**Background**

An integrator is fitting out robot welding lines at one customer's car-body plant. It needs a pneumatic spot welding gun, carried by a robot and fed from a remote transformer, for seams deep inside large pressings. It will take about 60 a year. This is a premium product: a stopped line costs more than a gun, so price comes after reliability.

**Goals**

- Squeeze with 3,300 N at the caps, from air at 5.2 bar.
- Weld 450 mm in from a panel's edge. With the caps shut, leave 400 mm clear on one side of the sheets and 100 mm on the other.
- Open at least 180 mm to pass flanges, and at least 70 mm between welds. Close from the smaller opening within 0.3 s.
- Accept sheets anywhere within a band of 8 mm, and settle on them with no more than 60 N before the squeeze, in any attitude.
- Stay firm on its mount at up to 1.8 g, gravity included, while the robot moves.
- Let the caps sag no more than 2 mm under the gun's own weight.
- After a stop, with the weld air vented, open and stay open.

**Constraints**

- Mass: 180 kg at most.
- Size with the caps shut, without hoses: 1.9 x 1.0 x 0.5 m.
- Robot wrist: ISO 9409-1-125-6-M10, its face at 60 degrees to the plane in which the jaw moves. A later line may have another wrist.
- Weld current: up to 17 kA at under 20 V, 10% duty. Neither pole may reach the robot.
- The cables clamp on round posts of 40 mm and need 100 mm of grip, from either side.
- Water: 4 bar, 2 l/min for each cap. Water and main air hoses have 9/16-18 flare ends; small air hoses are 6 mm plastic.
- Caps: ISO 5821, 16 x 20 mm, as the plant stocks them.
- Weld spatter falls on the gun all day.
- Valves, timer and stop circuit belong to the cell.

**Design reasoning**

**A deep throat, and who carries the moving cap**

The throat comes first. A straight-acting gun needs a 95 mm bore over the weld: 3,300 / 0.9 / 0.52 = 7,050 mm2, with a tenth lost in the seals. That cylinder would hang 450 mm out, and its electrode would stand 400 mm below its last guide. I choose a pinch gun instead. A straight arm and a hooked arm turn on one pin, and the cylinder sits behind them, near the wrist.

The caps meet 565 mm ahead of the pin and almost level with it, so they close nearly square to the sheets. The arms stand 584 mm apart. The straight arm leaves 115 mm under the sheets, and the hook leaves about 440 mm over them at 450 mm depth. From the caps to the guard at the frame's nose is 565 - 53 = 512 mm.

**Turning 5.2 bar into 3,300 N**

The rod pushes the hooked arm on a lever of 437 mm, so it needs 3,300 x 565 / 437 / 0.9 = 4,740 N. On a lever of 250 mm it would need 8,290 N, hence the long root on the straight arm.

A single piston would need a 108 mm bore. It would be shorter and simpler, but with the same wall its barrel would be 123 mm across, and the wrist leans back over the cylinder's front. I have length to spare, so I put two pistons in tandem in a 95 mm barrel with bores of 80 and 77 mm. They give 0.52 x π/4 x (80² + 77² - 25²) = 4,780 N. Where the hooked arm's weight pulls the jaw open, it takes up to 520 N of that, and the caps get only (0.9 x 4,780 - 520) x 437 / 565 = 2,930 N. A hollow connecting rod takes the weld air to the front piston.

The jaw needs two open positions. From wide open the rod travels 163 mm, which takes 0.54 s at 300 mm/s; that is too slow between welds. A third piston behind the others pushes forward with 2,610 N and holds a stop for the half-open jaw. The return air is turned down to 3 bar, where it gives 1,250 N. With the arm's weight, at most 520 N at the rod, that is 1,770 N, so the third piston always wins. From half open the rod has up to 68 mm to go: 0.23 s. A polyurethane spring in the third piston's stem cushions both open positions. The rod can go 10 mm past shut, or 13 mm at the caps, for dressed caps and the arms' spring.

If the cylinder's back end were pinned to the frame, the frame would carry the weld force and the gun could not float. So the cylinder swings on trunnions in two steel brackets on the straight arm. The weld force stays between the arms.

The barrel is drawn steel tube, bored in steps so that the partitions seat on cones and no O-ring rubs over a hole. The pistons are turned aluminium, hard anodised; the rods are 42CrMo4, hard chromed.

**Copper that conducts and bears load**

Each arm is a conductor, a beam and a water manifold. At 60 a year a sand casting suits that. It asks for draft, ribs and stock on the machined pads. Pure copper is too soft, so I take beryllium copper of RWMA class 3, aged to at least 45% IACS and 90 HRB. The straight arm sees about 3,300 x 465 / 30,500 = 50 MPa. I estimate 16 micro-ohm for both arms: 4.6 kW at 17 kA, and 0.46 kW at 10% duty, which the water carries off with a rise of about 2 K.

No drill can follow the hook, and outside pipes would catch on panels. Stainless tubes of 6.35 mm are therefore laid in the moulds and cast in.

The holders are CuCr1Zr, bent soft and then aged. The moving one tapers from 28.6 to 17 mm and sees 144 MPa where its taper is worst loaded; the fixed one sees 3,300 x 87 / 2,280 = 126 MPa at the nose. Aged, the alloy yields at 270 MPa or more. Split brass wedges lock both. The fixed holder slides 2 mm each way to line up the caps.

The jaw pin takes up to 6.8 kN. It is hardened 42CrMo4, 32 mm thick, in greased bronze bushes. Flanged laminate sleeves round the bushes part the poles, at 6,800 / (2 x 38 x 24) = 3.7 MPa. Laminate also parts the cylinder from both arms, and the stop and the equalizer from the frame.

In the clevis eye, two short laminate bushes straight on the 20 mm pin would see a mean pressure of 4,780 / (2 x 20 x 12) = 10 MPa. Their inner edges might begin to crush near 3.0 kN of tip force, where the mean is 9 MPa. So a bronze sleeve with a 4 mm wall runs right through the eye, inside laminate bushes that bear over 46 mm: 4,780 / (28 x 46) = 3.7 MPa. Even if the bending pin touched only the sleeve's ends, I estimate about twice that at the laminate's edges, or 7.4 MPa. They would reach 9 MPa at 3.3 x 9 / 7.4 = 4.0 kN of tip force.

**Letting the gun float**

The arms and cylinder weigh up to 281 N m about the jaw pin, which is 500 N at the caps. A spring can balance that in one attitude only. I let both arms turn together by 1 degree on the jaw pin, 9.9 mm at the caps, and control that with a bought 63 x 10 mm air cylinder on a lever of 358 mm. At full pressure it holds the gun against a bumper with 1,620 x 0.358 = 580 N m. For a weld the cell sets the pressure that balances the weight, and 0.2 bar more brings the cap up with 58 x 358 / 565, or about 40 N.

The frame is two 12.7 mm plates of 6061, laser cut and welded to two webs. A 20 mm doubler stiffens the upper plate between the mount and the pin. The pedestal sets the 60 degrees, and a separate adapter carries the wrist's pattern, so another wrist changes one plate. One dowel of each pair stands 10 mm aside, so both pieces fit one way only.

**Hoses, assembly and service**

The posts stand through the arms, so cables clamp on from either side. Weld, return and half-open air have separate ports. When the cell vents only the weld air and feeds the return side, which is empty during the squeeze, the return air opens the jaw in any attitude.

The cylinder is built on the bench. The rear closure can turn in the barrel, so its fitting is tightened first. The joined arms slide between the plates; the jaw pin goes in from above, its cap from below, then the stop. The cylinder comes in from behind, and its clevis is pinned through a hole in the lower plate. The equalizer, holders and caps follow. Caps twist off their tapers, and the jaw pin's grease nipples lie under a rubber guard held by two screws. The clevis pin has a nipple in its head, which is reached through the hole in the lower plate when the caps stand about 60 mm apart.

**Against the brief**

- Tip force: not met yet. The air gives 3,300 N by calculation, but 2,930 N in the worst attitude. The rod needs (3,300 x 565 / 437 + 520) / 0.9 = 5,320 N, so the bores must grow and the laminate's pressures be worked out again. By my estimate the laminate in the clevis eye bears 4.0 kN, but the laminate round the trunnions may begin to crush near 3.0 kN.
- Reach and clear room: met, 512 mm, 440 mm and 115 mm.
- Openings: met, just over 200 mm wide open and 80 to 87 mm half open, as the buffer gives.
- Closing time: 0.23 s worked out, to be tested with the cell's throttles.
- Misplaced sheets: met, 9.9 mm. The 40 N contact is to be tested, since seal friction adds to it. Closing from half open also shifts the balance by up to 520 x 437 x sin 9° / 565 = 63 N, so the cell's pressure must follow the jaw.
- Firm at 1.8 g: met by calculation with the jaw at rest, 580 / 281 = 2.06 g. When the opening jaw lands on its buffer with the tips up, I estimate that the gun lifts up to 2 mm off its stop. That isn't firm and stays open: the jaw must open more slowly, or the robot wait until it has landed; the buyer must say which.
- Sag: estimated at 1.6 mm, to be tested.
- Opening after a stop: to be tested with the cell's valves, which must feed the return side and keep its air in.
- Mass: met, 159 kg.
- Size: met, about 1,730 x 845 x 450 mm.
- Wrist, hoses and caps: met. Post grip: met for length, 115 mm; room for the clamp is to be tested, since the hooked arm's post comes within 13 mm of the frame when the jaw is wide open. The buyer must state the clamp's size; if it is thicker there, the post must move.
- Current and water: to be tested. Insulation: each gun is tested.
- Spatter: to be tested; the guard covers the pivot and a scraper cleans the rod.
- Cost: not costed. The arms' alloy is dear, and its dust is toxic, so it is cut wet with extraction.

The weakest spot is the laminate round the trunnions. Its two short bushes carry the rod's whole force straight on 20 mm journals, at 4,780 / (2 x 20 x 12) = 10 MPa, and pass 9 MPa near 3.0 kN of tip force. Each trunnion must get a bronze sleeve of 28 mm inside its laminate, as the clevis eye has, which brings the mean to 4,780 / (2 x 28 x 12) = 7.1 MPa; the brackets' bores and heads grow with it. That change is still missing from the model below, and no gun is released without it. Next comes the laminate in the clevis eye, since the pressure at its edges is only estimated. Both are tested first.

design.py (build123d, millimetres) builds the pieces and their assembly, and ends with product, the parts list, where each made piece names the folder of its shop programs. Part 1 of 3:

FILE: design.py
"""Pneumatic pinch gun for resistance spot welding, carried by a robot and fed from a remote transformer."""

import functools
from math import atan2, cos, degrees, hypot, pi, radians, sin, tan
from typing import NamedTuple

from build123d import *


# ---- Main axes. The jaw pin stands on the origin; sizes of an arm hold with the tips shut.
COPPER = 44.5
OPENING = 584
POST_D, POST_L, POST_CHAMFER = 40, 280, 1.5
POST_COLLAR_D = 46  # a cone that stops in a countersink under the arm
MID = POST_L / 2  # height of the jaws' middle plane
JAW_OPEN = 6
JAW_WIDE = 21  # degrees, retracted
FLOAT = 1  # degrees that the equalizer yields
WELD_X, WELD_Y = 565, -9  # where the caps meet
TRUNNION_AT, CYLINDER_ANGLE = (-271, 377), 18
CLEVIS_REACH = 210  # trunnion to clevis pin
AIR_BAR, RETURN_BAR, WATER_BAR = 5.2, 3, 4  # the return air is turned down, so that the retract piston outpushes it

# ---- Fits and threads
SLIP, LEAD = 0.05, 0.5  # running play or glue line, lead-in chamfer
EDGE_BREAK = 0.4  # on the cut edges that a hand meets; the arms and the tumbled pieces are drawn without it
DRILL_POINT = 118
POST_CENTRE, STOP_CENTRE = (6.3, 12, 14), (5, 10, 11)  # centre holes: pilot, depth, mouth
M5, M6, M8, M10, M12, M20 = (5, 0.8), (6, 1), (8, 1.25), (10, 1.5), (12, 1.75), (20, 2.5)
M16_FINE, M20_FINE, M84_FINE, G_1_8 = (16, 1.5), (20, 1.5), (84, 1.5), (9.7, 0.907)
NPT_1_8, NPT_1_4 = (10, 0.941), (13.3, 1.411)  # 1/8-27 and 1/4-18: straight NPSF ports, which take NPT fittings
PIPE_TAP_DRILLS = {NPT_1_8: 8.8, NPT_1_4: 11.5, G_1_8: 8.8}
CLEAR_M5, CLEAR_M6, CLEAR_M8, CLEAR_M10, CLEAR_M12, CLEAR_NPT = 5.5, 6.6, 9, 11, 13.5, 14.5
SINK_M5, SINK_M8 = 11.4, 18.1  # for ISO 10642 heads
SOCKET_M6, SOCKET_M10 = 11, 18  # counterbores for ISO 4762 heads
WASHER_M10, WASHER_M12, WIDE_WASHER = (10.5, 20, 2), (13, 24, 2.5), (8.4, 24, 2)  # ISO 7089, ISO 7093: bore, outside, thickness
THIN_NUT_M12_T = 6

# ---- Both arms
HALF = COPPER / 2
DRAFT, POCKET_DRAFT, EDGE_R, STOCK = 1.5, 15, 3, 2.5
PAD_Z, PORT_PAD_Z = 23.5, HALF - 0.5  # machined pads, and the cast top of the ports' pad, from the middle plane
RIDGE_DEPTH, POCKET_DEPTH, RECESS_DEPTH, RIB = 5, 12, 10, 9
LEDGE_R, LEDGE = 2, 3  # the step in a pocket's wall
HUB_R, HUB_PAD_D = 45, 78
TUBE_D, TUBE_WALL, TUBE_Z, TUBE_R, TUBE_STUB = 6.35, 0.9, 8.5, 12.7, 35  # water tubes of 1/4 in, cast in one above the other; their ends stand out of the casting until they are drilled away
PORT_PITCH, PORT_TAP, PLUG_TAP = 34, 13, 10
NOSE_NARROW, NOSE_WIDE = 23, 46  # from the holder's axis to the sides of the nose
SEAT_D, SEAT_DEPTH = 28.575, 50  # holder barrel of 1-1/8 in
RETURN_D, HEADER_D, HEADER_L, SUPPLY_D = 24, 22, 16, 20
HEADER_PRESS, HEADER_KNURL, HEADER_FUNNEL, HEADER_FLOOR = 0.05, 8, 5, 3
LOCK_D, LOCK_BACK, LOCK_OFF, LOCK_GAP, LOCK_L, LOCK_SOCKET = 24, 22, 18, 4, 17.5, 7
KEY_BACK, KEYWAY_W, KEYWAY_L, KEYWAY_DEPTH, KEY_L = 38, 8.1, 12, 3, 12

# ---- Straight arm
BEAM_INNER, BEAM_OUTER = -124, -197
STRAIGHT_NOSE = Location((478, BEAM_INNER - NOSE_NARROW, 0))
STRAIGHT_POST = (2, -166)
STRAIGHT_PORT_X, STRAIGHT_PORT_Y, STRAIGHT_TUBE_Y = 35, -207, -181
STRAIGHT_PORT_PAD, STRAIGHT_PLUG_PAD, STRAIGHT_PLUG_Y = (16, 84), (328, 388), -203
STRAIGHT_RETURN = 103  # from the nose's face to the return drilling
STRAIGHT_POCKET, STRAIGHT_RIM, STRAIGHT_FLANGE, STRAIGHT_RIDGE = (47, 313), 7, 16, 9
ROOT_END, ROOT_BACK, ROOT_FRONT = -52, -47, 36  # the root's end, measured from the trunnion
LUG_AT, LUG_R, LUG_T, LUG_CAST_T, LUG_SPOT_D, LUG_PIN_D = (-309, 233), 13, 11.8, 17, 40, 12
STOP_AT, STOP_PAD_L, STOP_PAD_H = (-182, 265), 30, 2

# ---- Hooked arm
HOOK_INNER = BEAM_INNER + OPENING
HOOK_ANGLE, HOOK_REACH, HOOK_LEG = 54, 151, 37  # the holder's slant, its length to the bend and on to the weld
HOOKED_POST = (187, 527)
HOOK_BACK_X, HOOK_BACK_Y, HOOK_BACK_R, HOOK_SLOPE = 742, 534, 190, 4
HOOK_THROAT_X, HOOK_THROAT_R, HOOK_SHOULDER_R = 663, 135, 225
HOOK_FLANGE, HOOK_RIM, HOOK_RIDGE, HOOK_TUBE_IN = 26, 9, 11, 20
HOOK_POCKET_START, HOOK_POCKET_END = 213, 252
HOOK_RIBS = [(556, 495, 82), (615, 478, 60), (686, 395, 32)]  # x, y, angle
HOOKED_PORT_X, HOOKED_PORT_Y, HOOKED_PORT_PAD = 228, 575, (165, 278)
HOOKED_RETURN, HOOKED_TUBE_SIDE, HOOKED_PLUG_PAD = 73, 27, 128
FORK_TOP, FORK_GAP, FORK_ROOT, FORK_RAMP = 51, 30, 86, (95, 165)
EYE_R, EYE_PAD_D = 28, 46

# ---- Holders and caps
HOLDER_WALL, HOLDER_NECK, HOLDER_PLAY = 10.5, 17, 0.075
HOLDER_BEND_R = 46  # R 32 would crack the copper
HOLDER_BORE = SEAT_D - 2 * HOLDER_WALL
HOLDER_RING, HOLDER_RING_BACK, HOLDER_CONE_START, SPIGOT_L = (19, 2.5), 4.5, 4, 11
HOLDER_END, SPIGOT_D = SEAT_DEPTH + SPIGOT_L, RETURN_D - HOLDER_PLAY
HOLDER_SET = (KEYWAY_L - M8[0]) / 2  # the fixed holder slides this far each way, to bring the caps in line
CAP_D, CAP_L, CAP_TAPER_D, CAP_TAPER, CAP_GRIP, CAP_GAP, CAP_HOLE, CAP_FACE = 16, 20, 12, 0.1, 8, 1, 9.5, 6  # ISO 5821 B 16 x 20
DEFLECTOR_D, DEFLECTOR_BORE, DEFLECTOR_GAP, HEADER_BORE = 6, 4, 3, 5.9

# ---- Frame
PLATE_T, PLATE_GAP = 12.7, 114
PLATE_IN = PLATE_GAP / 2
PLATE_OUT = PLATE_IN + PLATE_T
PLATE_NOSE, PLATE_NEAR, TAIL_X, TAIL_Y, TAIL_R, WAIST_R = 49, -52, -561, 128, 50, 65
NECK_X, NECK_W = -123, 152
TAIL_HOLES_AT, TAIL_HOLE_PITCH = (-483, 12), 54
WEB_AT, WEB_L = (-333, 32), 165
END_WEB_AT, END_WEB_L = (-182, 515), 64
ACCESS_D, CLEVIS_ACCESS_D = 26, 30  # for the socket on the pedestal's bolts, and for the clevis pin
DOUBLER_T, DOUBLER_EDGE, DOUBLER_NOTCH = 20, 8, 46  # thickness, land for its weld, room for the stop
BEAD = 8  # leg of the fillet welds
GUARD_T, GUARD_R, GUARD_BACK, GUARD_FAR, GUARD_CORNER = 2, 2, -53, 74, 57
GUARD_SCREW, GUARD_TAB_X, GUARD_TAB_W = (-66, 3), -81, 58
GUARD_SPACER, GUARD_HOLE = (8.2, 11.4, 1.5), 11.5  # DIN 7603 A 8 x 11.5: the screw seats on it, not on the rubber

# ---- Pedestal
PEDESTAL_Y, BASE_L, BASE_T, BASE_BOLTS = 458, 270, 15, (108, 230)
GUSSET_SPAN, GUSSET_FRONT, GUSSET_BACK, BACK_T = 177.8, -45, 66, 20
FLANGE_W, FLANGE_L, FLANGE_T, FLANGE_TILT, FLANGE_RISE, FLANGE_BOLTS = 190, 254, 19, 60, 121, (162, 226)
ADAPTER_T, ADAPTER_EDGE = 28, 1
WRIST_PCD, WRIST_PILOT, WRIST_PILOT_H, WRIST_SOCKET_DEPTH = 125, 79.98, 5, 12  # ISO 9409-1-125-6-M10: the spigot enters the wrist's 80 H7; dowel and screws come with the robot
DOWEL_D, DOWEL_TIGHT, DOWEL_L, BASE_DOWELS, FLANGE_DOWELS = 10, 0.03, 24, 110, 218
DOWEL_OFFSET = 10  # one dowel of each pair stands aside, so that pedestal and adapter go on one way only

# ---- Jaw pivot
PIN_D, PIN_HALF, PIN_PLAY, THRUST_PLAY = 32, 64, 0.03, 0.1
PIN_SEAT_D, PIN_FLANGE_D, PIN_FLANGE_T, PIN_RECESS_D = 50, 78, 4.5, 79  # of the pin's head and of its steel cap, which hold it in the plates
PIN_NECK_R, PIN_HEAD_R, UNDERCUT, NIPPLE_RECESS_D = 1.5, 0.8, 0.3, 17.5  # the round undercuts at the pin's shoulder and flange, their depth, and the recess in its head
FLANGE_SCREW_PCD, PIN_SCREW_PCD, PIN_SCREW_L = 63, 22, 12
NIPPLE_HOLE, NIPPLE_GRIP, GREASE_HOLE, GREASE_GROOVE = 9, 6, 3, (33.5, 4)  # the groove: diameter, width
PIVOT_BUSH_D, PIVOT_BUSH_L, END_PLAY = 38, 26.5, 0.2
SLEEVE_D, SLEEVE_L, SLEEVE_FLANGE_D, SLEEVE_FLANGE_T, SLEEVE_LEAD = 44, 24, 76, 3, 1.5
FRAME_PLAY = 1.5  # to each plate of the welded frame; the pin's head and cap reach across it
EAR_OUT = PLATE_IN - SLEEVE_FLANGE_T - FRAME_PLAY
HUB_Z = EAR_OUT - SLEEVE_L - END_PLAY - SLEEVE_FLANGE_T  # the ends of the ears' sleeves run on the flanges of the hub's

# ---- Equalizer stop and cylinder
COLLAR_D, COLLAR_T, STOP_WASHER, STOP_NUT_T = 66, 6, (21, 50, 6), 27  # DIN 6340 M20: bore, outside, thickness
COLLAR_SEAT_D, STOP_D, STOP_SHOULDER_D, STOP_SLEEVE_D, STOP_SLEEVE_L, BUMPER_D, BUMPER_L = 42, 28, 32, 34, 56, 40, 46
ANCHOR_AT = (-526, 104)
ANCHOR_SCREW_L, DOG_D, DOG_L = 25, 8.5, 6.3  # ISO 4028 M12
FORK_W, FORK_SLOT, FORK_DEPTH, FORK_L, FORK_NECK_D, FORK_NECK_L = 24, 12, 24, 48, 20, 18  # DIN 71752 G 12 x 24
EQUALIZER_BORE, EQUALIZER_STROKE, EQUALIZER_W, EQUALIZER_L, EQUALIZER_BOLTS = 63, 10, 75.5, 59, 56.5  # ISO 21287 63 x 10
EQUALIZER_ROD_D, EQUALIZER_ROD_OUT, EQUALIZER_TAP, EQUALIZER_COVER, EQUALIZER_PORT, PUSH_IN_GRIP = 16, 8, 16, 14.5, 7.5, 6
YOKE_W, YOKE_H, YOKE_T, YOKE_REACH, YOKE_NOSE, YOKE_ARM_W, YOKE_ARM_EDGE = 76, 98, 12, 24, 14, 32, 3
YOKE_BUSH_D, YOKE_BUSH_L, YOKE_BUSH_FLANGE_D = 14, 8, 22
PUSH_ROD_L, PUSH_ROD_TAIL, PUSH_ROD_NOSE, TOMMY_D = 140, 14, 36, 6  # between its shoulders, and its two threads

# ---- Trunnion and clevis
BRACKET_TOP, BRACKET_T, BRACKET_FOOT_W, BRACKET_HEAD_W = 46, 12, 60, 42
BRACKET_NEAR, BRACKET_STEP, BRACKET_FAR, BRACKET_R = -86, -54, 22, 6
BRACKET_SCREW_Y, BRACKET_SCREW_PITCH, BRACKET_SOCKET = -76, 15, 7
BRACKET_DOWEL, BRACKET_DOWEL_Y, BRACKET_DOWEL_PITCH = (8, 70), -64, 40  # tight in the arm, H7 in the brackets
JOURNAL_D, BUSH_D, BUSH_L, BUSH_FLANGE_D, BUSH_FLANGE_T = 20, 26, 12, 34, 1.5
EYE_SLEEVE_D, EYE_BORE, EYE_BUSH_L, EYE_FLANGE_D = 28, 34, 23, 42  # the hooked arm's eye: bronze sleeve on the pin, laminate round it
HEAD_FLAT = BRACKET_TOP - BRACKET_T - BUSH_FLANGE_T - END_PLAY
TRUNNION_END = BRACKET_TOP + 0.3
CLEVIS_W, CLEVIS_H, CLEVIS_THROAT, CLEVIS_BACK, CLEVIS_CORNER_R = 45, 75, 36, 60, 7
CLEVIS_SLOT = 2 * (PAD_Z + BUSH_FLANGE_T + END_PLAY)
CLEVIS_PIN_HEAD, CLEVIS_PIN_OVER = (28, 4), 5
PIN_CLIP = (19, 26, 1.2)  # DIN 471 20: groove, outside, thickness

# ---- Cylinder. Stations run along the rod, from the trunnion.
BARREL_D, BARREL_L, BARREL_FRONT = 95, 658, -32
PORT_ANGLE, WELD_PORT, RETURN_PORT, VENT_PORT, ELBOW_HEIGHT = 30, -502, -294, -62, 79
PORT_BOSS_D, PORT_BOSS_H = 22, 13
HEAD_RING, HEAD_NOSE = 4, 22
BORE, MIDDLE_BORE, BORE_MOUTH, MOUTH_END = 80, 77, 82.4, -72  # the steps seat the partitions, and no ring touches the bore where it passes a hole
STEP_AT, STEP_ANGLE, MOUTH_ANGLE = 8, 30, 15  # each step begins that far from its partition's port
ROD_D, CONNECTING_D, ROD_PLAY, ROD_CLEAR, PISTON_PLAY = 32, 25, 0.08, 0.2, 0.6
STROKE_BACK, STROKE_ON, RETRACT_STROKE, END_GAP = 117, 56, 95, 1  # 10 past shut, for the arms' spring and for dressed caps
BORE_RING, MIDDLE_RING, ROD_RING, CONNECTING_RING, FACE_RING = (74, 3.5), (71, 3.5), (31, 3), (24, 3), (17, 2)  # O-rings: bore, cord
SQUEEZE, GROOVE_ROOM = 0.85, 1.35  # depth and width of an O-ring's groove, in cords
PISTON_L, PISTON_RING, PISTON_BAND, PISTON_WEB, RECESS_D, WEAR_BAND = 15, 4.5, 11, 8, 46, (4, 1.55)  # the band: width, thickness
PARTITION_BODY, REAR_BODY, PARTITION_SPIGOT, PARTITION_RING, SPIGOT_RING, ROD_RING_BACK = 16, 10, 19, 11.6, 14.5, 4.5  # from the port
PASSAGE_D, PASSAGE_R, REAR_VENT_ANGLE, WELD_ROOM = 8, 27, 300, 7
STRIKER_AF, STRIKER_L, STRIKER_GRIP, STRIKER_HOLE = 24, 27, 12, 18
BUFFER, BUFFER_SQUEEZE, OVERRUN, CUP_D, CUP_FOOT = (10.5, 25, 40), 6, 2, 28, 4  # polyurethane spring: bore, outside, length; the open jaw squeezes it so far at most, and so much is left
PAD, PAD_SLIT = (52, 72, 4), 10  # the pistons' rubber rings: bore, outside, thickness
REGISTER_D, REGISTER_L, BARREL_THREAD_L, RELIEF_L, BOSS_D = 85, 6, 14, 3, 70
ROD_BUSH_D, ROD_BUSH_L, HEAD_CLEAR_D = 40, 50, 34  # ISO 2795 32 x 40 x 50
SCRAPER_D, SCRAPER_CASE, SCRAPER_L, SCRAPER_SEAT = 45, 7, 10, 11
CLOSURE_SEAT, CLOSURE_BOSS_D, CLOSURE_RECESS, CLIP_LAND = 13, 50, (34, 7), 5.5  # the recess clears the piston's nut
BORE_CLIP = (88.5, 72, 3)  # DIN 472 85: groove, inside, thickness
TAIL_L, TAIL_JOURNAL, NOSE_THREAD_L, AIRWAY_D, CROSS_HOLE_D, NECK_D, NECK_L = 23, 5, 28, 8, 6, 22, 10
ROD_THREAD_L, ROD_FLATS, ROD_FLAT_L = 25, 27, 8

# ---- Fittings
FITTING_BORE, FITTING_HEX, FITTING_GRIP, FLARE_D, FLARE_L = 7, 17, 10, 14.3, 14  # 9/16-18 flare
WATER_FITTING_L, AIR_FITTING_L, ELBOW_NOSE = 30, 47, 27
DUST_CAP_D, DUST_CAP_L, DUST_CAP_END = 17.5, 13, 1.5


# ---- Places worked out from the sizes
def polar(r, angle):
    return r * cos(radians(angle)), r * sin(radians(angle))


def on(place, x, y=0.0, z=0.0):
    """A point of that place."""
    return tuple((place * Pos(x, y, z)).position)


def way(place, x, y=0.0, z=0.0):
    """A direction of that place."""
    return tuple(Vector(on(place, x, y, z)) - place.position)


def grid(pitch_x, pitch_y, centre=(0, 0)):
    return [(centre[0] + i * pitch_x / 2, centre[1] + j * pitch_y / 2) for i, j in ((-1, -1), (1, -1), (1, 1), (-1, 1))]


def dowel_pair(pitch):
    return [(0, -pitch / 2), (DOWEL_OFFSET, pitch / 2)]


DOWN, UP = (0, 0, -1), (0, 0, 1)
TURNED_OVER = Rot(180, 0, 0)
ALONG_X = Location(Plane.YZ)  # lays a turned piece along x
HOOKED_NOSE = Pos(WELD_X, WELD_Y + HOOK_LEG) * Rot(0, 0, HOOK_ANGLE + 180) * Pos(-HOOK_REACH, 0)
TRUNNION = Pos(*TRUNNION_AT) * Rot(0, 0, CYLINDER_ANGLE)
EYE_AT = on(Rot(0, 0, -JAW_OPEN) * TRUNNION, CLEVIS_REACH)[:2]
STOP = Pos(*STOP_AT) * Rot(0, 0, degrees(atan2(STOP_AT[1], STOP_AT[0])))  # x points away from the jaw pin
ANCHOR_REACH = hypot(ANCHOR_AT[0] - LUG_AT[0], ANCHOR_AT[1] - LUG_AT[1])
LUG = Pos(*LUG_AT) * Rot(0, 0, degrees(atan2(ANCHOR_AT[1] - LUG_AT[1], ANCHOR_AT[0] - LUG_AT[0])))  # x points at the equalizer's anchor
FLOAT_STROKE = ANCHOR_REACH - (Vector(on(Rot(0, 0, FLOAT), *LUG_AT)) - Vector(ANCHOR_AT)).length
FLOAT_TRAVEL = round(FLOAT_STROKE + SLIP, 1)
FLANGE = Pos(0, 0, FLANGE_RISE) * Rot(0, -FLANGE_TILT, 0)  # its back face, from the top of the pedestal's base
FLANGE_TOP = on(FLANGE, FLANGE_W / 2 - 3)
BACK_H = FLANGE_TOP[2] - BACK_T / 2 / tan(radians(FLANGE_TILT))
PLATE_END = PEDESTAL_Y + BASE_L / 2
BRACKET_SCREWS = [((k - 1.5) * BRACKET_SCREW_PITCH, BRACKET_SCREW_Y) for k in range(4)]
BRACKET_DOWELS = [(s * BRACKET_DOWEL_PITCH / 2, BRACKET_DOWEL_Y) for s in (-1, 1)]
WRIST_SCREWS = [polar(WRIST_PCD / 2, 30 + 60 * k) for k in range(6)]
BARREL_REAR = BARREL_FRONT - BARREL_L
MIDDLE_PISTON = RETURN_PORT - PARTITION_SPIGOT - END_GAP - STROKE_ON  # the pistons' front faces
FRONT_PISTON = RETURN_PORT + PARTITION_BODY + PAD[2] + STROKE_BACK + PISTON_L
REAR_PARTITION = MIDDLE_PISTON - PISTON_L - STROKE_BACK - WELD_ROOM - PARTITION_SPIGOT
RETRACT_PISTON = REAR_PARTITION - REAR_BODY - PAD[2]
CLOSURE_L = RETRACT_PISTON - RETRACT_STROKE - PISTON_L - PAD[2] - BARREL_REAR
HEAD_BOSS = FRONT_PISTON + STROKE_ON
PISTON_ROD_L = CLEVIS_REACH - CLEVIS_BACK - FRONT_PISTON
CONNECTING_L = FRONT_PISTON - PISTON_WEB - MIDDLE_PISTON
STRIKER_END = MIDDLE_PISTON - PISTON_WEB - STRIKER_L
RETRACT_STEM_L = STRIKER_END - STROKE_BACK - OVERRUN + RETRACT_STROKE - RETRACT_PISTON
CUP_DEPTH = BUFFER[2] - BUFFER_SQUEEZE - OVERRUN
STOP_END = PLATE_OUT + COLLAR_T + STOP_WASHER[2] + STOP_NUT_T
# Each holder: length from the nose to its bend, angle of the bend, length on to the weld
FIXED_HOLDER = (WELD_X - STRAIGHT_NOSE.position.X, 90, WELD_Y - STRAIGHT_NOSE.position.Y)
MOVING_HOLDER = (HOOK_REACH, 90 - HOOK_ANGLE, HOOK_LEG)


def rod_travel(jaw):
    """How far the rod stands from its drawn place when the jaw is open by that angle."""
    return (Vector(on(Rot(0, 0, jaw), *EYE_AT)) - Vector(TRUNNION_AT)).length - CLEVIS_REACH


# ---- Sketches and features that many pieces share
FOOTED = (Align.CENTER, Align.CENTER, Align.MIN)


def outline(corners, plane=Plane.XY):
    """A sketch through corners (x, y), or (x, y, radius) where they are rounded."""
    with BuildSketch(plane) as sketch:
        Polygon(*[c[:2] for c in corners], align=None)
        for x, y, r in (c for c in corners if len(c) == 3):
            fillet(sketch.vertices().sort_by_distance((x, y, 0))[0], r)
    return sketch.sketch


def half_section(corners, plane=Plane.XY):
    """The sketch of a turned shape about the plane's z: corners (diameter, z), or (diameter, z, chamfer)."""
    points = []
    for before, corner, after in zip(corners[-1:] + corners, corners, corners[1:] + corners[:1]):
        here = Vector(corner[0] / 2, corner[1])
        if len(corner) == 3:
            points += [here + (Vector(c[0] / 2, c[1]) - here).normalized() * corner[2] for c in (before, after)]
        else:
            points.append(here)
    return outline([(p.X, p.Y) for p in points], Plane(plane.origin, plane.x_dir, -plane.y_dir))


def turn(corners, plane=Plane.XY, mode=Mode.ADD):
    revolve(half_section(corners, plane), Axis(plane.origin, plane.z_dir), mode=mode)


def groove(d0, d1, z, width):
    turn([(d0, z - width / 2), (d1, z - width / 2), (d1, z + width / 2), (d0, z + width / 2)], mode=Mode.SUBTRACT)


def outer_ring_groove(ring, bore, z):
    groove(bore - 2 * SQUEEZE * ring[1], bore + 1, z, GROOVE_ROOM * ring[1])


def rod_ring_groove(ring, z):
    groove(ring[0], ring[0] + 2 * ring[1], z, GROOVE_ROOM * ring[1])


def break_edges(plate):
    """Chamfers the rim and the holes of a flat piece, on both faces."""
    faces = plate.faces().sort_by(Axis.Z)
    chamfer(faces[0].edges() + faces[-1].edges(), EDGE_BREAK)


def point_of(d):
    return d / 2 / tan(radians(DRILL_POINT / 2))


def tap_drill(thread):
    return PIPE_TAP_DRILLS.get(thread, round((thread[0] - thread[1]) * 20) / 20)


class Bore(NamedTuple):
    """A drilled hole, which may be tapped, reamed or countersunk."""

    at: tuple
    along: tuple
    d: float
    depth: float
    thread: tuple = None
    tap_depth: float = 0
    reamed: bool = False
    sink: float = 0


def tapped(at, along, thread, tap_depth, depth=None):
    return Bore(at, along, tap_drill(thread), depth or tap_depth + 3 * thread[1], thread, tap_depth, sink=thread[0] + 2 * LEAD)


def reamed(at, along, d, depth):
    return Bore(at, along, d, depth, reamed=True, sink=d + 2 * LEAD)


def deburred(at, along, d, depth):
    return Bore(at, along, d, depth, sink=d + 2 * EDGE_BREAK)


def reamed_through(at, d, half):
    """A seat through a piece that lies about the middle plane, chamfered at both mouths."""
    return reamed((*at, half), DOWN, d, 2 * half + 1), Bore((*at, -half), UP, d - 1, 1, sink=d + 2 * LEAD)


def centre_holes(end, size):
    return [Bore((0, 0, s * end), (0, 0, -s), *size[:2], sink=size[2]) for s in (1, -1)]


def bore_room(b):
    mouth = b.thread[0] if b.thread else b.d
    wall = [(b.sink, 0), (mouth, (b.sink - mouth) / 2)] if b.sink else [(mouth, 0)]
    if b.thread:
        wall += [(mouth, b.tap_depth), (b.d, b.tap_depth)]
    with BuildPart() as room:
        turn([(0, -1), (wall[0][0], -1), *wall, (b.d, b.depth), (0, b.depth + point_of(b.d))])
    return room.part.moved(Location(Plane(b.at, z_dir=b.along)) * Rot(0, 0, 45))


def drill(*bores):
    add([bore_room(b) for b in bores], mode=Mode.SUBTRACT)


def radial(angle, r, z):
    """The mouth and the direction of a hole that points at the z axis."""
    return (*polar(r, angle), z), (*polar(-1, angle), 0)


# ---- Arms
def drafted(sketch, height, edge=0, taper=DRAFT):
    """A shape that draws from the mould along +z, its far edge rounded."""
    with BuildPart() as part:
        extrude(sketch, height, dir=UP, taper=taper)
        if edge:
            fillet(part.faces().sort_by(Axis.Z)[-1].edges(), edge)
    return part.part


def pad(at, d, top):
    with Locations((*at, 0)):
        Cone(d / 2 + top * tan(radians(DRAFT)), d / 2, top, align=FOOTED)


def sink_pocket(face, top, depth, root):
    """Cuts a cast pocket whose rim is that face."""
    add(drafted(face, depth + 0.1, root, POCKET_DRAFT).mirror(Plane.XY).moved(Pos(0, 0, top + 0.1)), mode=Mode.SUBTRACT)


def trim(place, width):
    """Mills the stock off the side face that looks along the place's x."""
    with Locations(place):
        Box(4 * STOCK, width, 2 * COPPER, align=(Align.MIN, Align.CENTER, Align.CENTER), mode=Mode.SUBTRACT)


def face_pad(at, d, z0, z1):
    """Mills the stock off a round pad on each side of the middle plane."""
    with Locations((*at, z0), (*at, -z1)):
        Cylinder(d / 2, z1 - z0, align=FOOTED, mode=Mode.SUBTRACT)


def side_face(span, y, angle):
    """Place and width of a milled side face that runs along x."""
    return Pos(sum(span) / 2, y) * Rot(0, 0, angle), span[1] - span[0] + 4 * STOCK


def nose_bores(nose, back):
    """Holder seat, return chamber, header seat and supply chamber in line; then the lock and the key. The holder's ring seals in the return chamber."""
    mouth, inward = on(nose, 0), way(nose, -1)
    return [
        Bore(mouth, inward, SUPPLY_D, back + PORT_PITCH + 4),
        Bore(mouth, inward, HEADER_D, header_end(back), reamed=True),
        Bore(mouth, inward, RETURN_D, header_end(back) - HEADER_L, reamed=True),
        reamed(mouth, inward, SEAT_D, SEAT_DEPTH),
        *reamed_through(on(nose, -LOCK_BACK, -LOCK_OFF)[:2], LOCK_D, HALF),
        tapped(on(nose, -KEY_BACK, NOSE_NARROW), way(nose, 0, -1), M8, KEY_L, KEY_L + 3),
    ]


def header_end(back):
    return back + (PORT_PITCH + HEADER_L) / 2


def water_ports(x, y, tube_y):
    """Supply above, return below: from the port pad into the ends of the tubes."""
    along = (0, 1 if tube_y > y else -1, 0)
    return [tapped((x + k * PORT_PITCH, y, z), along, NPT_1_4, PORT_TAP, abs(tube_y - y) + 3) for k, z in enumerate((TUBE_Z, -TUBE_Z))]


def post_seat(at):
    return reamed((*at, HALF), DOWN, POST_D, COPPER + 1), Bore((*at, -HALF), UP, POST_D - 1, 1, sink=POST_COLLAR_D)


def stub_end(bore):
    """Where a water tube ends in the mould, outside the drilling that will open it."""
    return tuple(Vector(bore.at) - Vector(bore.along) * TUBE_STUB)[:2]


def cross_drillings(nose, back, side, depth):
    """Supply above, return below: they join the tubes to the chambers in the nose, and are plugged."""
    along = way(nose, 0, -side / abs(side))
    return [tapped(on(nose, -a, side, z), along, NPT_1_8, PLUG_TAP, depth) for a, z in ((back + PORT_PITCH, TUBE_Z), (back, -TUBE_Z))]


def swept(path, d, bore=0):
    with BuildPart() as part:
        with BuildSketch(Plane(path @ 0, x_dir=UP, z_dir=path % 0)):
            Circle(d / 2)
            if bore:
                Circle(bore / 2, mode=Mode.SUBTRACT)
        sweep(path=path)
    return part.part


def bent_line(points, radii):
    """A line through the points, with its corners rounded."""
    with BuildLine() as line:
        FilletPolyline(*points, radius=radii)
    return line.wire()


def water_tube(points, radii, drillings):
    """What stays of a tube in the arm, once its two ends are drilled away."""
    with BuildPart() as part:
        add(swept(bent_line(points, radii), TUBE_D, TUBE_D - 2 * TUBE_WALL))
        drill(*drillings)
    return part.part


def end_drillings(*bores):
    """The port's and the plug's drilling as a tube meets them, from the end of its stub."""
    return [Bore((*stub_end(b), 0), b.along, b.d, b.depth + TUBE_STUB) for b in bores]


STRAIGHT_PORTS = water_ports(STRAIGHT_PORT_X, STRAIGHT_PORT_Y, STRAIGHT_TUBE_Y)
STRAIGHT_PLUG_SIDE = STRAIGHT_PLUG_Y - STRAIGHT_NOSE.position.Y
STRAIGHT_PLUGS = cross_drillings(STRAIGHT_NOSE, STRAIGHT_RETURN, STRAIGHT_PLUG_SIDE, -STRAIGHT_PLUG_SIDE - 2)
STRAIGHT_TUBE = [stub_end(STRAIGHT_PORTS[0]), (STRAIGHT_PORT_X, STRAIGHT_TUBE_Y), (STRAIGHT_PLUGS[0].at[0], STRAIGHT_TUBE_Y), stub_end(STRAIGHT_PLUGS[0])]
STRAIGHT_TUBE_RADII = [TUBE_R, TUBE_R]
STRAIGHT_TUBES = [Pos(b.at[0] - STRAIGHT_PORT_X, 0, b.at[2]) for b in STRAIGHT_PORTS]
STRAIGHT_SIDES = [
    (STRAIGHT_NOSE * Pos(0, (NOSE_NARROW - NOSE_WIDE) / 2), NOSE_NARROW + NOSE_WIDE + 2 * STOCK),
    side_face(STRAIGHT_PORT_PAD, STRAIGHT_PORT_Y, -90),
    (STOP * Pos(0, BUMPER_D / 2) * Rot(0, 0, -90), STOP_PAD_L + 4 * STOCK),
]
BRACKET_PAD = [(x, y, 4) for x, y in grid(BRACKET_FOOT_W + 2, BRACKET_STEP - BRACKET_NEAR - 2, (0, (BRACKET_NEAR + BRACKET_STEP) / 2 - 2))]
STRAIGHT_BORES = [
    *reamed_through((0, 0), SLEEVE_D, HUB_Z),
    *post_seat(STRAIGHT_POST),
    reamed((*LUG_AT, LUG_T / 2), DOWN, LUG_PIN_D, LUG_T + 1),
    *[reamed(on(TRUNNION, *p, PAD_Z), DOWN, BRACKET_DOWEL[0] - DOWEL_TIGHT, 2 * PAD_Z + 1) for p in BRACKET_DOWELS],
    *[tapped(on(TRUNNION, *p, s * PAD_Z), (0, 0, -s), M6, 17) for p in BRACKET_SCREWS for s in (1, -1)],
    *nose_bores(STRAIGHT_NOSE, STRAIGHT_RETURN),
    *STRAIGHT_PORTS,
    *STRAIGHT_PLUGS,
]


def straight_tube_cores():
    return [swept(bent_line(STRAIGHT_TUBE, STRAIGHT_TUBE_RADII), TUBE_D).moved(place) for place in STRAIGHT_TUBES]


@functools.cache
def straight_casting():
    """The straight arm as poured, with its machining stock."""
    nose_x, nose_y = STRAIGHT_NOSE.position.X + STOCK, STRAIGHT_NOSE.position.Y
    edge = BUMPER_D / 2 + STOP_PAD_H
    body = [
        (nose_x, nose_y - NOSE_WIDE, 4), (nose_x, BEAM_INNER, 4), (HUB_R + 2, BEAM_INNER, 45), (HUB_R, HUB_R, HUB_R - 1),
        (-72, HUB_R, 15), (*on(STOP, -185, edge)[:2], 60), (*on(STOP, 26, edge)[:2], 10),
        (*on(TRUNNION, ROOT_FRONT, -96)[:2], 10), (*on(TRUNNION, ROOT_FRONT, ROOT_END)[:2], 5), (*on(TRUNNION, ROOT_BACK, ROOT_END)[:2], 5),
        (-283, 216, 25), (-338, 184, 18),
        (-330, 148, 25), (-218, 25, 60),
        (-177, BEAM_OUTER, 48), (STRAIGHT_PLUG_PAD[0] - 4, BEAM_OUTER, 4), (STRAIGHT_PLUG_PAD[0], STRAIGHT_PLUG_Y, 4), (STRAIGHT_PLUG_PAD[1], STRAIGHT_PLUG_Y, 60),
    ]
    recess = [
        (-169, BEAM_OUTER + 10, 38), (-66, BEAM_OUTER + 10, 12), (-64, -114, 14), (-8, -114, 12), (-8, -76, 14), (-58, -30, 30),
        (-92, 50, 40), (-118, 102, 60), (-232, 268, 12), (-275, 262, 12), (-264, 198, 30), (-302, 160, 12), (-206, 40, 60),
    ]
    x0, x1 = STRAIGHT_POCKET
    far, near = BEAM_INNER - STRAIGHT_RIM, BEAM_OUTER + STRAIGHT_FLANGE
    with BuildPart() as part:
        add(drafted(outline(body), HALF, EDGE_R))
        sink_pocket(outline(recess), HALF, RECESS_DEPTH, 6)
        sink_pocket(outline([(x0, near, 14), (x1, near, 20), (x1, far, 20), (x0, far, 14)]), HALF, RIDGE_DEPTH, LEDGE_R)
        floor = [(x0 + LEDGE, near + STRAIGHT_RIDGE, 14), (x1 - LEDGE, near + STRAIGHT_RIDGE, 18), (x1 - LEDGE, far - LEDGE, 18), (x0 + LEDGE, far - LEDGE, 14)]
        sink_pocket(outline(floor), HALF - RIDGE_DEPTH, POCKET_DEPTH - RIDGE_DEPTH, 5)
        pad((0, 0), HUB_PAD_D, HUB_Z + STOCK)
        add(drafted(outline(BRACKET_PAD), PAD_Z + STOCK).moved(TRUNNION))
        add(drafted(outline([(x, y, 4) for x, y in grid(STRAIGHT_PORT_PAD[1] - STRAIGHT_PORT_PAD[0], 20, (sum(STRAIGHT_PORT_PAD) / 2, STRAIGHT_PORT_Y - STOCK + 10))]), PORT_PAD_Z, EDGE_R))
        add(drafted(outline([(x, y, 3) for x, y in grid(STOP_PAD_L, 12, (0, BUMPER_D / 2 - STOCK + 6))]), HALF - EDGE_R - 1).moved(STOP))
        add(drafted(outline([(-LUG_R, -LUG_R, LUG_R - 1), (2.5 * LUG_R, -2 * LUG_R, 3), (2.5 * LUG_R, 1.5 * LUG_R, 3), (-LUG_R, LUG_R, LUG_R - 1)]), LUG_CAST_T / 2).moved(Pos(*LUG_AT)))
        mirror(about=Plane.XY)
    return part.part


def make_straight_arm():
    with BuildPart() as part:
        add(straight_casting())
        add(straight_tube_cores(), mode=Mode.SUBTRACT)
        for place, width in STRAIGHT_SIDES:
            trim(place, width)
        face_pad((0, 0), 2 * HUB_R, HUB_Z, HUB_Z + 2 * STOCK)
        face_pad(on(TRUNNION, 0, BRACKET_SCREW_Y)[:2], 2 * HUB_R, PAD_Z, PAD_Z + 2 * STOCK)
        face_pad(LUG_AT, LUG_SPOT_D, LUG_T / 2, COPPER)
        drill(*STRAIGHT_BORES)
    return part.part


def hook_back(x, inset=0.0):
    """A point on the sloping back of the hooked arm's beam, or that far inside it."""
    return x, HOOK_BACK_Y + (HOOK_BACK_X - x) * tan(radians(HOOK_SLOPE)) - inset


def beside_hooked_nose(side, x):
    """Where the line that runs beside the holder, that far toward the wide side, reaches x."""
    x0, y0, _ = on(HOOKED_NOSE, 0, -side)
    return x, y0 + (x - x0) * tan(radians(HOOK_ANGLE))


HOOKED_PORTS = water_ports(HOOKED_PORT_X, HOOKED_PORT_Y, hook_back(HOOKED_PORT_X + PORT_PITCH / 2, HOOK_TUBE_IN)[1])
HOOKED_PLUGS = cross_drillings(HOOKED_NOSE, HOOKED_RETURN, NOSE_NARROW, NOSE_NARROW + HOOKED_TUBE_SIDE + 2)
HOOKED_TUBE_RADII = [TUBE_R, HOOK_BACK_R - HOOK_TUBE_IN, TUBE_R, TUBE_R]
HOOKED_SIDES = [
    (HOOKED_NOSE * Pos(0, (NOSE_NARROW - NOSE_WIDE) / 2), NOSE_NARROW + NOSE_WIDE + 2 * STOCK),
    side_face(HOOKED_PORT_PAD, HOOKED_PORT_Y, 90),
]
HOOKED_BORES = [
    *reamed_through((0, 0), SLEEVE_D, EAR_OUT),
    *post_seat(HOOKED_POST),
    *reamed_through(EYE_AT, EYE_BORE, PAD_Z),
    *HOOKED_PORTS,
]
HOOKED_NOSE_BORES = [*nose_bores(HOOKED_NOSE, HOOKED_RETURN), *HOOKED_PLUGS]


def hooked_tube_points(k):
    """Corners of the supply tube (0) or the return tube (1), from its stub at the port to its stub at the plug."""
    x = HOOK_BACK_X - HOOK_TUBE_IN
    back = HOOKED_RETURN + (1 - k) * PORT_PITCH
    return [
        stub_end(HOOKED_PORTS[k]), hook_back(HOOKED_PORTS[k].at[0], HOOK_TUBE_IN), hook_back(x, HOOK_TUBE_IN),
        beside_hooked_nose(HOOKED_TUBE_SIDE, x), on(HOOKED_NOSE, -back, -HOOKED_TUBE_SIDE)[:2], stub_end(HOOKED_PLUGS[k]),
    ]


def hooked_tube_cores():
    return [swept(bent_line(hooked_tube_points(k), HOOKED_TUBE_RADII), TUBE_D).moved(Pos(0, 0, port.at[2])) for k, port in enumerate(HOOKED_PORTS)]


def hooked_pockets(flange, inset, end):
    """The row of pockets along the hook, parted by its ribs."""
    outer, inner, start = HOOK_BACK_X - flange, HOOK_THROAT_X + HOOK_RIM + inset, HOOK_POCKET_START + inset
    rim = HOOK_RIM + inset
    band = [(start, HOOK_INNER + rim), (inner, HOOK_INNER + rim, HOOK_THROAT_R + rim), end(inner), end(outer), (*hook_back(outer, flange), HOOK_BACK_R - flange), hook_back(start, flange)]
    with BuildSketch() as sketch:
        add(outline(band))
        for x, y, angle in HOOK_RIBS:
            with Locations((x, y)):
                Rectangle(110, RIB + 2 * inset, rotation=angle, mode=Mode.SUBTRACT)
        edges = sketch.edges()
        turning = lambda v: [e % (0 if (e @ 0 - Vector(v)).length < 1e-4 else 1) for e in edges if min((e @ t - Vector(v)).length for t in (0, 1)) < 1e-4]
        fillet([v for v in sketch.vertices() if (t := turning(v)) and t[0].cross(t[1]).length > 0.1], 8)
    return sketch.faces()


def fork_gap(over=0.0):
    """The core between the ears."""
    with BuildPart() as part:
        add(drafted(outline([(x, y, 5) for x, y in grid(2 * (HUB_R + 10 + over), FORK_ROOT + HUB_R + 10 + over, (0, (FORK_ROOT - HUB_R - 10 - over) / 2))]), FORK_GAP, 4))
        mirror(about=Plane.XY)
    return part.part


@functools.cache
def hooked_casting():
    """The hooked arm as poured, with its machining stock and its fork still solid."""
    at_nose = lambda x, y: on(HOOKED_NOSE, x, y)[:2]
    body = [
        (HUB_R, 20), (HUB_R, 200, 200), (72, HOOK_INNER, 140), (HOOK_THROAT_X, HOOK_INNER, HOOK_THROAT_R), (*beside_hooked_nose(NOSE_WIDE, HOOK_THROAT_X - 4), 60),
        (*at_nose(STOCK, -NOSE_WIDE), 4), (*at_nose(STOCK, NOSE_NARROW), 4), (*at_nose(-HOOKED_PLUG_PAD - 4, NOSE_NARROW), 5), (HOOK_BACK_X, HOOK_POCKET_END + 2, 8),
        (HOOK_BACK_X, HOOK_BACK_Y, HOOK_BACK_R), (*hook_back(-HUB_R), HOOK_SHOULDER_R), (-HUB_R, 20),
    ]
    fork = [(-HUB_R, -HUB_R, HUB_R - 0.5), (HUB_R, -HUB_R, HUB_R - 0.5), (HUB_R, FORK_RAMP[1]), (-HUB_R, FORK_RAMP[1])]
    with BuildPart() as ears:
        extrude(outline(fork), FORK_TOP, dir=UP, taper=DRAFT)
        extrude(outline([(FORK_RAMP[0], FORK_TOP), (FORK_RAMP[1] + 1, HALF - EDGE_R - 1), (FORK_RAMP[1] + 1, FORK_TOP + 1), (FORK_RAMP[0], FORK_TOP + 1)], Plane.YZ), HUB_R + 1, both=True, mode=Mode.SUBTRACT)
        fillet([e for e in ears.edges() if e.bounding_box().min.Z > HALF - EDGE_R - 2 and e.center().Y < FORK_RAMP[1] - 1 and abs((e @ 0.5).X) + abs(min((e @ 0.5).Y, 0)) > 1], EDGE_R)
    with BuildPart() as eye:
        pad(EYE_AT, 2 * EYE_R - 1, HALF - 0.5)
        fillet(eye.edges().sort_by(Axis.Z)[-1], EDGE_R)
    with BuildPart() as part:
        add(drafted(outline(body), HALF, EDGE_R))
        add(ears.part)
        add(eye.part)
        for face in hooked_pockets(HOOK_FLANGE, 0, lambda x: (x, HOOK_POCKET_END)):
            sink_pocket(face, HALF, RIDGE_DEPTH, LEDGE_R)
        for face in hooked_pockets(HOOK_FLANGE + HOOK_RIDGE, LEDGE, lambda x: beside_hooked_nose(HOOKED_TUBE_SIDE + TUBE_D + 10, x)):
            sink_pocket(face, HALF - RIDGE_DEPTH, POCKET_DEPTH - RIDGE_DEPTH, 4)
        pad((0, 0), HUB_PAD_D, EAR_OUT + STOCK)
        pad(EYE_AT, EYE_PAD_D, PAD_Z + STOCK)
        add(drafted(outline([(x, y, 4) for x, y in grid(HOOKED_PORT_PAD[1] - HOOKED_PORT_PAD[0], 20, (sum(HOOKED_PORT_PAD) / 2, HOOKED_PORT_Y + STOCK - 10))]), PORT_PAD_Z, EDGE_R))
        mirror(about=Plane.XY)
    return part.part


def make_hooked_arm():
    with BuildPart() as part:
        add(hooked_casting())
        add([fork_gap(), *hooked_tube_cores()], mode=Mode.SUBTRACT)
        for place, width in HOOKED_SIDES:
            trim(place, width)
        face_pad((0, 0), 2 * HUB_R, EAR_OUT, EAR_OUT + 2 * STOCK)
        face_pad(EYE_AT, 2 * EYE_R, PAD_Z, PAD_Z + 2 * STOCK)
        drill(*HOOKED_BORES, *HOOKED_NOSE_BORES)
    return part.part


def make_straight_tube():
    return water_tube(STRAIGHT_TUBE, STRAIGHT_TUBE_RADII, end_drillings(STRAIGHT_PORTS[0], STRAIGHT_PLUGS[0]))


def make_supply_tube():
    return water_tube(hooked_tube_points(0), HOOKED_TUBE_RADII, end_drillings(HOOKED_PORTS[0], HOOKED_PLUGS[0]))


def make_return_tube():
    return water_tube(hooked_tube_points(1), HOOKED_TUBE_RADII, end_drillings(HOOKED_PORTS[1], HOOKED_PLUGS[1]))


def make_cable_post():
    d = POST_D - 2 * SLIP
    with BuildPart() as part:
        turn([(0, -MID), (d, -MID, POST_CHAMFER), (d, -HALF - 1), (POST_COLLAR_D, -HALF - 1, EDGE_BREAK), (POST_COLLAR_D, -HALF), (d, (POST_COLLAR_D - d) / 2 - HALF), (d, MID, POST_CHAMFER), (0, MID)])
        drill(*centre_holes(MID, POST_CENTRE))
    return part.part


# ---- Holders
def weld_place(holder):
    """The cap's face, with x along the holder's last leg."""
    reach, angle, leg = holder
    return Pos(reach, 0) * Rot(0, 0, angle) * Pos(leg, 0)


def bend_tangent(holder):
    return HOLDER_BEND_R * tan(radians(holder[1] / 2))


def holder_line(holder, start, short):
    return bent_line([(start, 0), (holder[0], 0), on(weld_place(holder), -short)[:2]], [HOLDER_BEND_R])


def holder(shape, bend_d, room):
    """A bent holder that is bend_d thick in its bend and ends in the taper for the cap. Its shoulder stands that far off the seat's end."""
    reach, angle, leg = shape
    seat, straight, shoulder = SEAT_D - HOLDER_PLAY, reach - bend_tangent(shape), -CAP_L - CAP_GAP
    cone = [(SEAT_D, HOLDER_CONE_START)] if bend_d < SEAT_D else []
    seat_end = [(d, room - SEAT_DEPTH - point_of(SEAT_D - d)) for d in (SPIGOT_D, seat - 2)]
    tip = Plane(weld_place(shape) * ALONG_X)
    with BuildPart() as part:
        turn([(0, -HOLDER_END), (SPIGOT_D, -HOLDER_END, 2 * LEAD), *seat_end, (seat, seat_end[1][1] + 1), (seat, 1), (SEAT_D, 1), *cone, (bend_d, straight), (0, straight)], Plane.YZ)
        turn([(d, -HOLDER_END + HOLDER_RING_BACK + s * GROOVE_ROOM * HOLDER_RING[1] / 2) for d, s in ((HOLDER_GROOVE_D, -1), (SEAT_D + 1, -1), (SEAT_D + 1, 1), (HOLDER_GROOVE_D, 1))], Plane.YZ, Mode.SUBTRACT)
        with BuildSketch(Plane.YZ.offset(straight)):
            Circle(bend_d / 2)
        revolve(axis=Axis((straight, HOLDER_BEND_R, 0), UP), revolution_arc=angle)
        turn([(0, bend_tangent(shape) - leg), (bend_d, bend_tangent(shape) - leg), (HOLDER_NECK, shoulder), (CAP_TAPER_D + CAP_TAPER * CAP_GAP, shoulder), (CAP_TAPER_D - CAP_TAPER * CAP_GRIP, CAP_GRIP - CAP_L, LEAD), (0, CAP_GRIP - CAP_L)], tip)
        add(swept(holder_line(shape, -HOLDER_END - 1, 0), HOLDER_BORE), mode=Mode.SUBTRACT)
        with BuildSketch(Plane.XZ.offset(KEYWAY_DEPTH - SEAT_D / 2)):
            with Locations((-KEY_BACK, 0)):
                SlotOverall(KEYWAY_L, KEYWAY_W)
        extrude(amount=-2 * KEYWAY_DEPTH, mode=Mode.SUBTRACT)
    return part.part


HOLDER_GROOVE_D = RETURN_D - 2 * SQUEEZE * HOLDER_RING[1]


def make_fixed_holder():
    return holder(FIXED_HOLDER, SEAT_D, HOLDER_SET)


def make_moving_holder():  # the weld force pushes it against the seat's end
    return holder(MOVING_HOLDER, HOLDER_NECK, 2 * SLIP)

def lock_wedge(bore):
    """Half of a split cotter, standing on its inner end; its hollow lies on the holder."""
    with BuildPart() as part:
        turn([(0, 0), (LOCK_D - 2 * SLIP, 0), (LOCK_D - 2 * SLIP, LOCK_L, LEAD), (0, LOCK_L)])
        with Locations((0, LOCK_OFF, -LOCK_GAP)):
            Cylinder((SEAT_D - HOLDER_PLAY) / 2, 2 * LOCK_D, rotation=(0, 90, 0), mode=Mode.SUBTRACT)
        drill(bore)
    return part.part


WEDGE_BORE = tapped((0, 0, LOCK_L), DOWN, M6, LOCK_L + 2)


def make_upper_wedge():
    return lock_wedge(WEDGE_BORE)


def make_lower_wedge():
    with BuildPart() as part:
        add(lock_wedge(Bore((0, 0, LOCK_L), DOWN, CLEAR_M6, LOCK_L + 1)))
        with Locations((0, 0, LOCK_L)):
            Hole(SOCKET_M6 / 2, LOCK_SOCKET)
    return part.part


def make_water_header():  # knurled; parts the supply from the return, and the deflector tube is shut in between its floor and the cap
    d = HEADER_D + HEADER_PRESS
    with BuildPart() as part:
        turn([(DEFLECTOR_BORE, 0), (d, 0, LEAD), (d, HEADER_L, LEAD), (HEADER_BORE, HEADER_L, HEADER_FUNNEL), (HEADER_BORE, HEADER_FLOOR), (DEFLECTOR_BORE, HEADER_FLOOR)])
    return part.part


def deflector(shape, back):
    with BuildPart() as part:
        add(swept(holder_line(shape, HEADER_FLOOR - header_end(back), CAP_L - CAP_HOLE + 0.5), DEFLECTOR_D, DEFLECTOR_BORE))
        with Locations(weld_place(shape) * Pos(CAP_HOLE - CAP_L - DEFLECTOR_GAP, 0) * Rot(0, 30, 0)):
            Box(10, 10, 12, align=(Align.MIN, Align.CENTER, Align.CENTER), mode=Mode.SUBTRACT)
    return part.part


def make_fixed_deflector():
    return deflector(FIXED_HOLDER, STRAIGHT_RETURN)


def make_moving_deflector():
    return deflector(MOVING_HOLDER, HOOKED_RETURN)


def make_cap():
    with BuildPart() as part:
        turn([(CAP_TAPER_D, -CAP_L), (CAP_D, -CAP_L), (CAP_D, 0), (0, 0), (0, CAP_HOLE - CAP_L), (CAP_TAPER_D - CAP_TAPER * CAP_HOLE, CAP_HOLE - CAP_L)])
        fillet(part.edges().group_by(Axis.Z)[-1], (CAP_D - CAP_FACE) / 2)
    return part.part


# ---- Frame. Each side plate is drawn with its outer face up or down as it lies in the frame.
PLATE_CORNERS = [
    (PLATE_NOSE, PLATE_NEAR, 6), (PLATE_NOSE, 64, 10), (NECK_X + NECK_W / 2, 277, 10), (NECK_X + NECK_W / 2, PLATE_END, 3), (NECK_X - NECK_W / 2, PLATE_END, 3),
    (NECK_X - NECK_W / 2, 307, 10), (-266, TAIL_Y, WAIST_R), (TAIL_X, TAIL_Y, TAIL_R), (TAIL_X, PLATE_NEAR, TAIL_R),
]
TAIL_HOLES = grid(TAIL_HOLE_PITCH, TAIL_HOLE_PITCH, TAIL_HOLES_AT)
PEDESTAL_BOLTS = grid(*BASE_BOLTS, (NECK_X, PEDESTAL_Y))
PEDESTAL_DOWELS = [(NECK_X + x, PEDESTAL_Y + y) for x, y in dowel_pair(BASE_DOWELS)]
CLEVIS_AT = on(TRUNNION, CLEVIS_REACH)[:2]
UPPER_HOLES = [(*p, CLEAR_M12) for p in PEDESTAL_BOLTS]  # x, y, diameter
LOWER_HOLES = [*[(*p, ACCESS_D) for p in PEDESTAL_BOLTS], (*CLEVIS_AT, CLEVIS_ACCESS_D)]
FLANGE_SCREWS, PIN_SCREWS = ([polar(pcd / 2, 45 + 90 * k) for k in range(4)] for pcd in (FLANGE_SCREW_PCD, PIN_SCREW_PCD))


def plate_bores(side):
    """The holes that are drilled and reamed through the welded frame."""
    z, floor, along = side * PLATE_T, side * (PLATE_T - PIN_FLANGE_T), (0, 0, -side)
    return [
        *[tapped((*p, floor), along, M5, PLATE_T) for p in FLANGE_SCREWS],
        reamed((*STOP_AT, z), along, COLLAR_SEAT_D, PLATE_T + 1),
        tapped((*ANCHOR_AT, z), along, M12, PLATE_T + 4),
        tapped((*GUARD_SCREW, z), along, M8, PLATE_T + 3),
        *[deburred((*p, z), along, CLEAR_M8, PLATE_T + 1) for p in TAIL_HOLES],
        *[reamed((*p, z), along, DOWEL_D - DOWEL_TIGHT, PLATE_T + 1) for p in PEDESTAL_DOWELS if side > 0],
    ]


def side_plate(side, holes):
    with BuildPart() as part:
        extrude(outline(PLATE_CORNERS), PLATE_T, dir=(0, 0, side))
        for x, y, d in holes:
            with Locations((x, y)):
                Hole(d / 2)
        break_edges(part)
        seat = [(0, 0), (PIN_RECESS_D, 0), (PIN_RECESS_D, PIN_FLANGE_T), (PIN_SEAT_D, PIN_FLANGE_T, LEAD), (PIN_SEAT_D, PLATE_T), (0, PLATE_T)]  # of the pin's head or cap
        turn(seat, Plane((0, 0, side * PLATE_T), z_dir=(0, 0, -side)), Mode.SUBTRACT)
        drill(*plate_bores(side))
    return part.part


def make_upper_plate():
    return side_plate(1, UPPER_HOLES)


def make_lower_plate():
    return side_plate(-1, LOWER_HOLES)


DOUBLER_SIDES = [NECK_X + s * (NECK_W / 2 - DOUBLER_EDGE) for s in (-1, 1)]
DOUBLER_CORNERS = [  # it keeps clear of the clevis, of the hooked arm's ear and of the stop
    (DOUBLER_SIDES[0], 362, 6), (DOUBLER_SIDES[1], 385, 6), (DOUBLER_SIDES[1], 275, 10), (-17, 186, 6), (-76, 176, 30), (-118, 134, 30), (-78, -28, 10), (-215, -28, 10), (-250, 140, 30),
    (-214, STOP_AT[1] - DOUBLER_NOTCH / 2, 6), *[(STOP_AT[0] + DOUBLER_NOTCH / 2, STOP_AT[1] + s * DOUBLER_NOTCH / 2, DOUBLER_NOTCH / 2 - 1) for s in (-1, 1)], (DOUBLER_SIDES[0], STOP_AT[1] + DOUBLER_NOTCH / 2, 6),
]
DOUBLER_BORES = [Bore((*p, 0), DOWN, CLEAR_M12, DOUBLER_T + 1) for p in PEDESTAL_BOLTS[:2]]


def make_doubler():  # under the upper plate, from the pedestal's near bolts to the jaw pin; the gun's weight sags the caps by 1.6 mm
    with BuildPart() as part:
        extrude(outline(DOUBLER_CORNERS), DOUBLER_T, dir=DOWN)
        drill(*DOUBLER_BORES)
    return part.part


def make_cross_web():
    with BuildPart() as part:
        Box(WEB_L, PLATE_T, PLATE_GAP)
    return part.part


def make_end_web():
    with BuildPart() as part:
        Box(PLATE_T, END_WEB_L, PLATE_GAP)
    return part.part


def make_web_bead():
    with BuildPart() as part:
        with BuildSketch():
            RectangleRounded(WEB_L + 2 * BEAD, PLATE_T + 2 * BEAD, BEAD)
        extrude(amount=BEAD - LEAD, taper=45)
        Box(WEB_L, PLATE_T, 2 * BEAD, mode=Mode.SUBTRACT)
        split(bisect_by=Plane.XZ)
    return part.part


def make_gusset_bead():
    with BuildPart() as part:
        extrude(outline([(0, 0), (-BEAD, 0), (0, BEAD)], Plane.YZ), (GUSSET_BACK - GUSSET_FRONT) / 2, both=True)
    return part.part


def guard_leg(front):
    """One leg of the guard, from its tab forward to x = front."""
    y0, y1 = GUARD_SCREW[1] - GUARD_TAB_W / 2, GUARD_SCREW[1] + GUARD_TAB_W / 2
    return [
        (front, GUARD_CORNER), (PLATE_NOSE - 2, GUARD_CORNER), (16, GUARD_FAR + 2, 70), (GUARD_BACK, GUARD_FAR - 5), (GUARD_BACK, y1),
        (GUARD_TAB_X, y1), (GUARD_TAB_X, y0), (GUARD_BACK, y0), (GUARD_BACK, PLATE_NEAR), (front, PLATE_NEAR),
    ]


def make_spatter_guard():
    x, z, r = PLATE_NOSE + GUARD_R, PLATE_OUT, GUARD_R
    t = GUARD_T
    wrap = [(GUARD_TAB_X, z), (x, z, r), (x, -z, r), (GUARD_TAB_X, -z), (GUARD_TAB_X, -z - t), (x + t, -z - t, r + t), (x + t, z + t, r + t), (GUARD_TAB_X, z + t)]
    with BuildPart() as part:
        extrude(outline(wrap, Plane.XZ), 2 * GUARD_FAR, both=True)
        extrude(outline(guard_leg(x + 2 * t)), z + 2 * t, both=True, mode=Mode.INTERSECT)
        with Locations(GUARD_SCREW):
            Hole(GUARD_HOLE / 2)
    return part.part


# ---- Pedestal and robot adapter
BASE_CORNERS = [(x, y, 3) for x, y in grid(NECK_W, BASE_L)]
BASE_BORES = [reamed((*p, -BASE_T), UP, DOWEL_D, BASE_T + 1) for p in dowel_pair(BASE_DOWELS)]  # from the underside, where the dowels enter
GUSSET_CORNERS = [
    (GUSSET_FRONT, 0), (GUSSET_BACK, 0), (GUSSET_BACK, FLANGE_TOP[2] - (GUSSET_BACK - FLANGE_TOP[0]) / tan(radians(FLANGE_TILT))),
    (FLANGE_TOP[0], FLANGE_TOP[2]), (GUSSET_FRONT, FLANGE_RISE + GUSSET_FRONT * tan(radians(FLANGE_TILT))),
]
FLANGE_CORNERS = [(x, y, 3) for x, y in grid(FLANGE_W, FLANGE_L)]
FLANGE_BORES = [
    *[deburred((*p, FLANGE_T), DOWN, CLEAR_M10, FLANGE_T + 1) for p in grid(*FLANGE_BOLTS)],
    *[reamed((*p, FLANGE_T), DOWN, DOWEL_D - DOWEL_TIGHT, FLANGE_T + 1) for p in dowel_pair(FLANGE_DOWELS)],
]
ADAPTER_DOWEL_BORES = [reamed((*p, 0), UP, DOWEL_D, DOWEL_L / 2 + 2) for p in dowel_pair(FLANGE_DOWELS)]
WRIST_DOWEL_BORE = reamed((WRIST_PCD / 2, 0, ADAPTER_T), DOWN, DOWEL_D, DOWEL_L / 2 + 2)


def make_pedestal_base():
    with BuildPart() as part:
        extrude(outline(BASE_CORNERS), BASE_T, dir=DOWN)
        with GridLocations(*BASE_BOLTS, 2, 2):
            Hole(CLEAR_M12 / 2)
        break_edges(part)
        drill(*BASE_BORES)
    return part.part


def make_gusset():
    with BuildPart() as part:
        extrude(outline(GUSSET_CORNERS), PLATE_T, dir=UP)
    return part.part
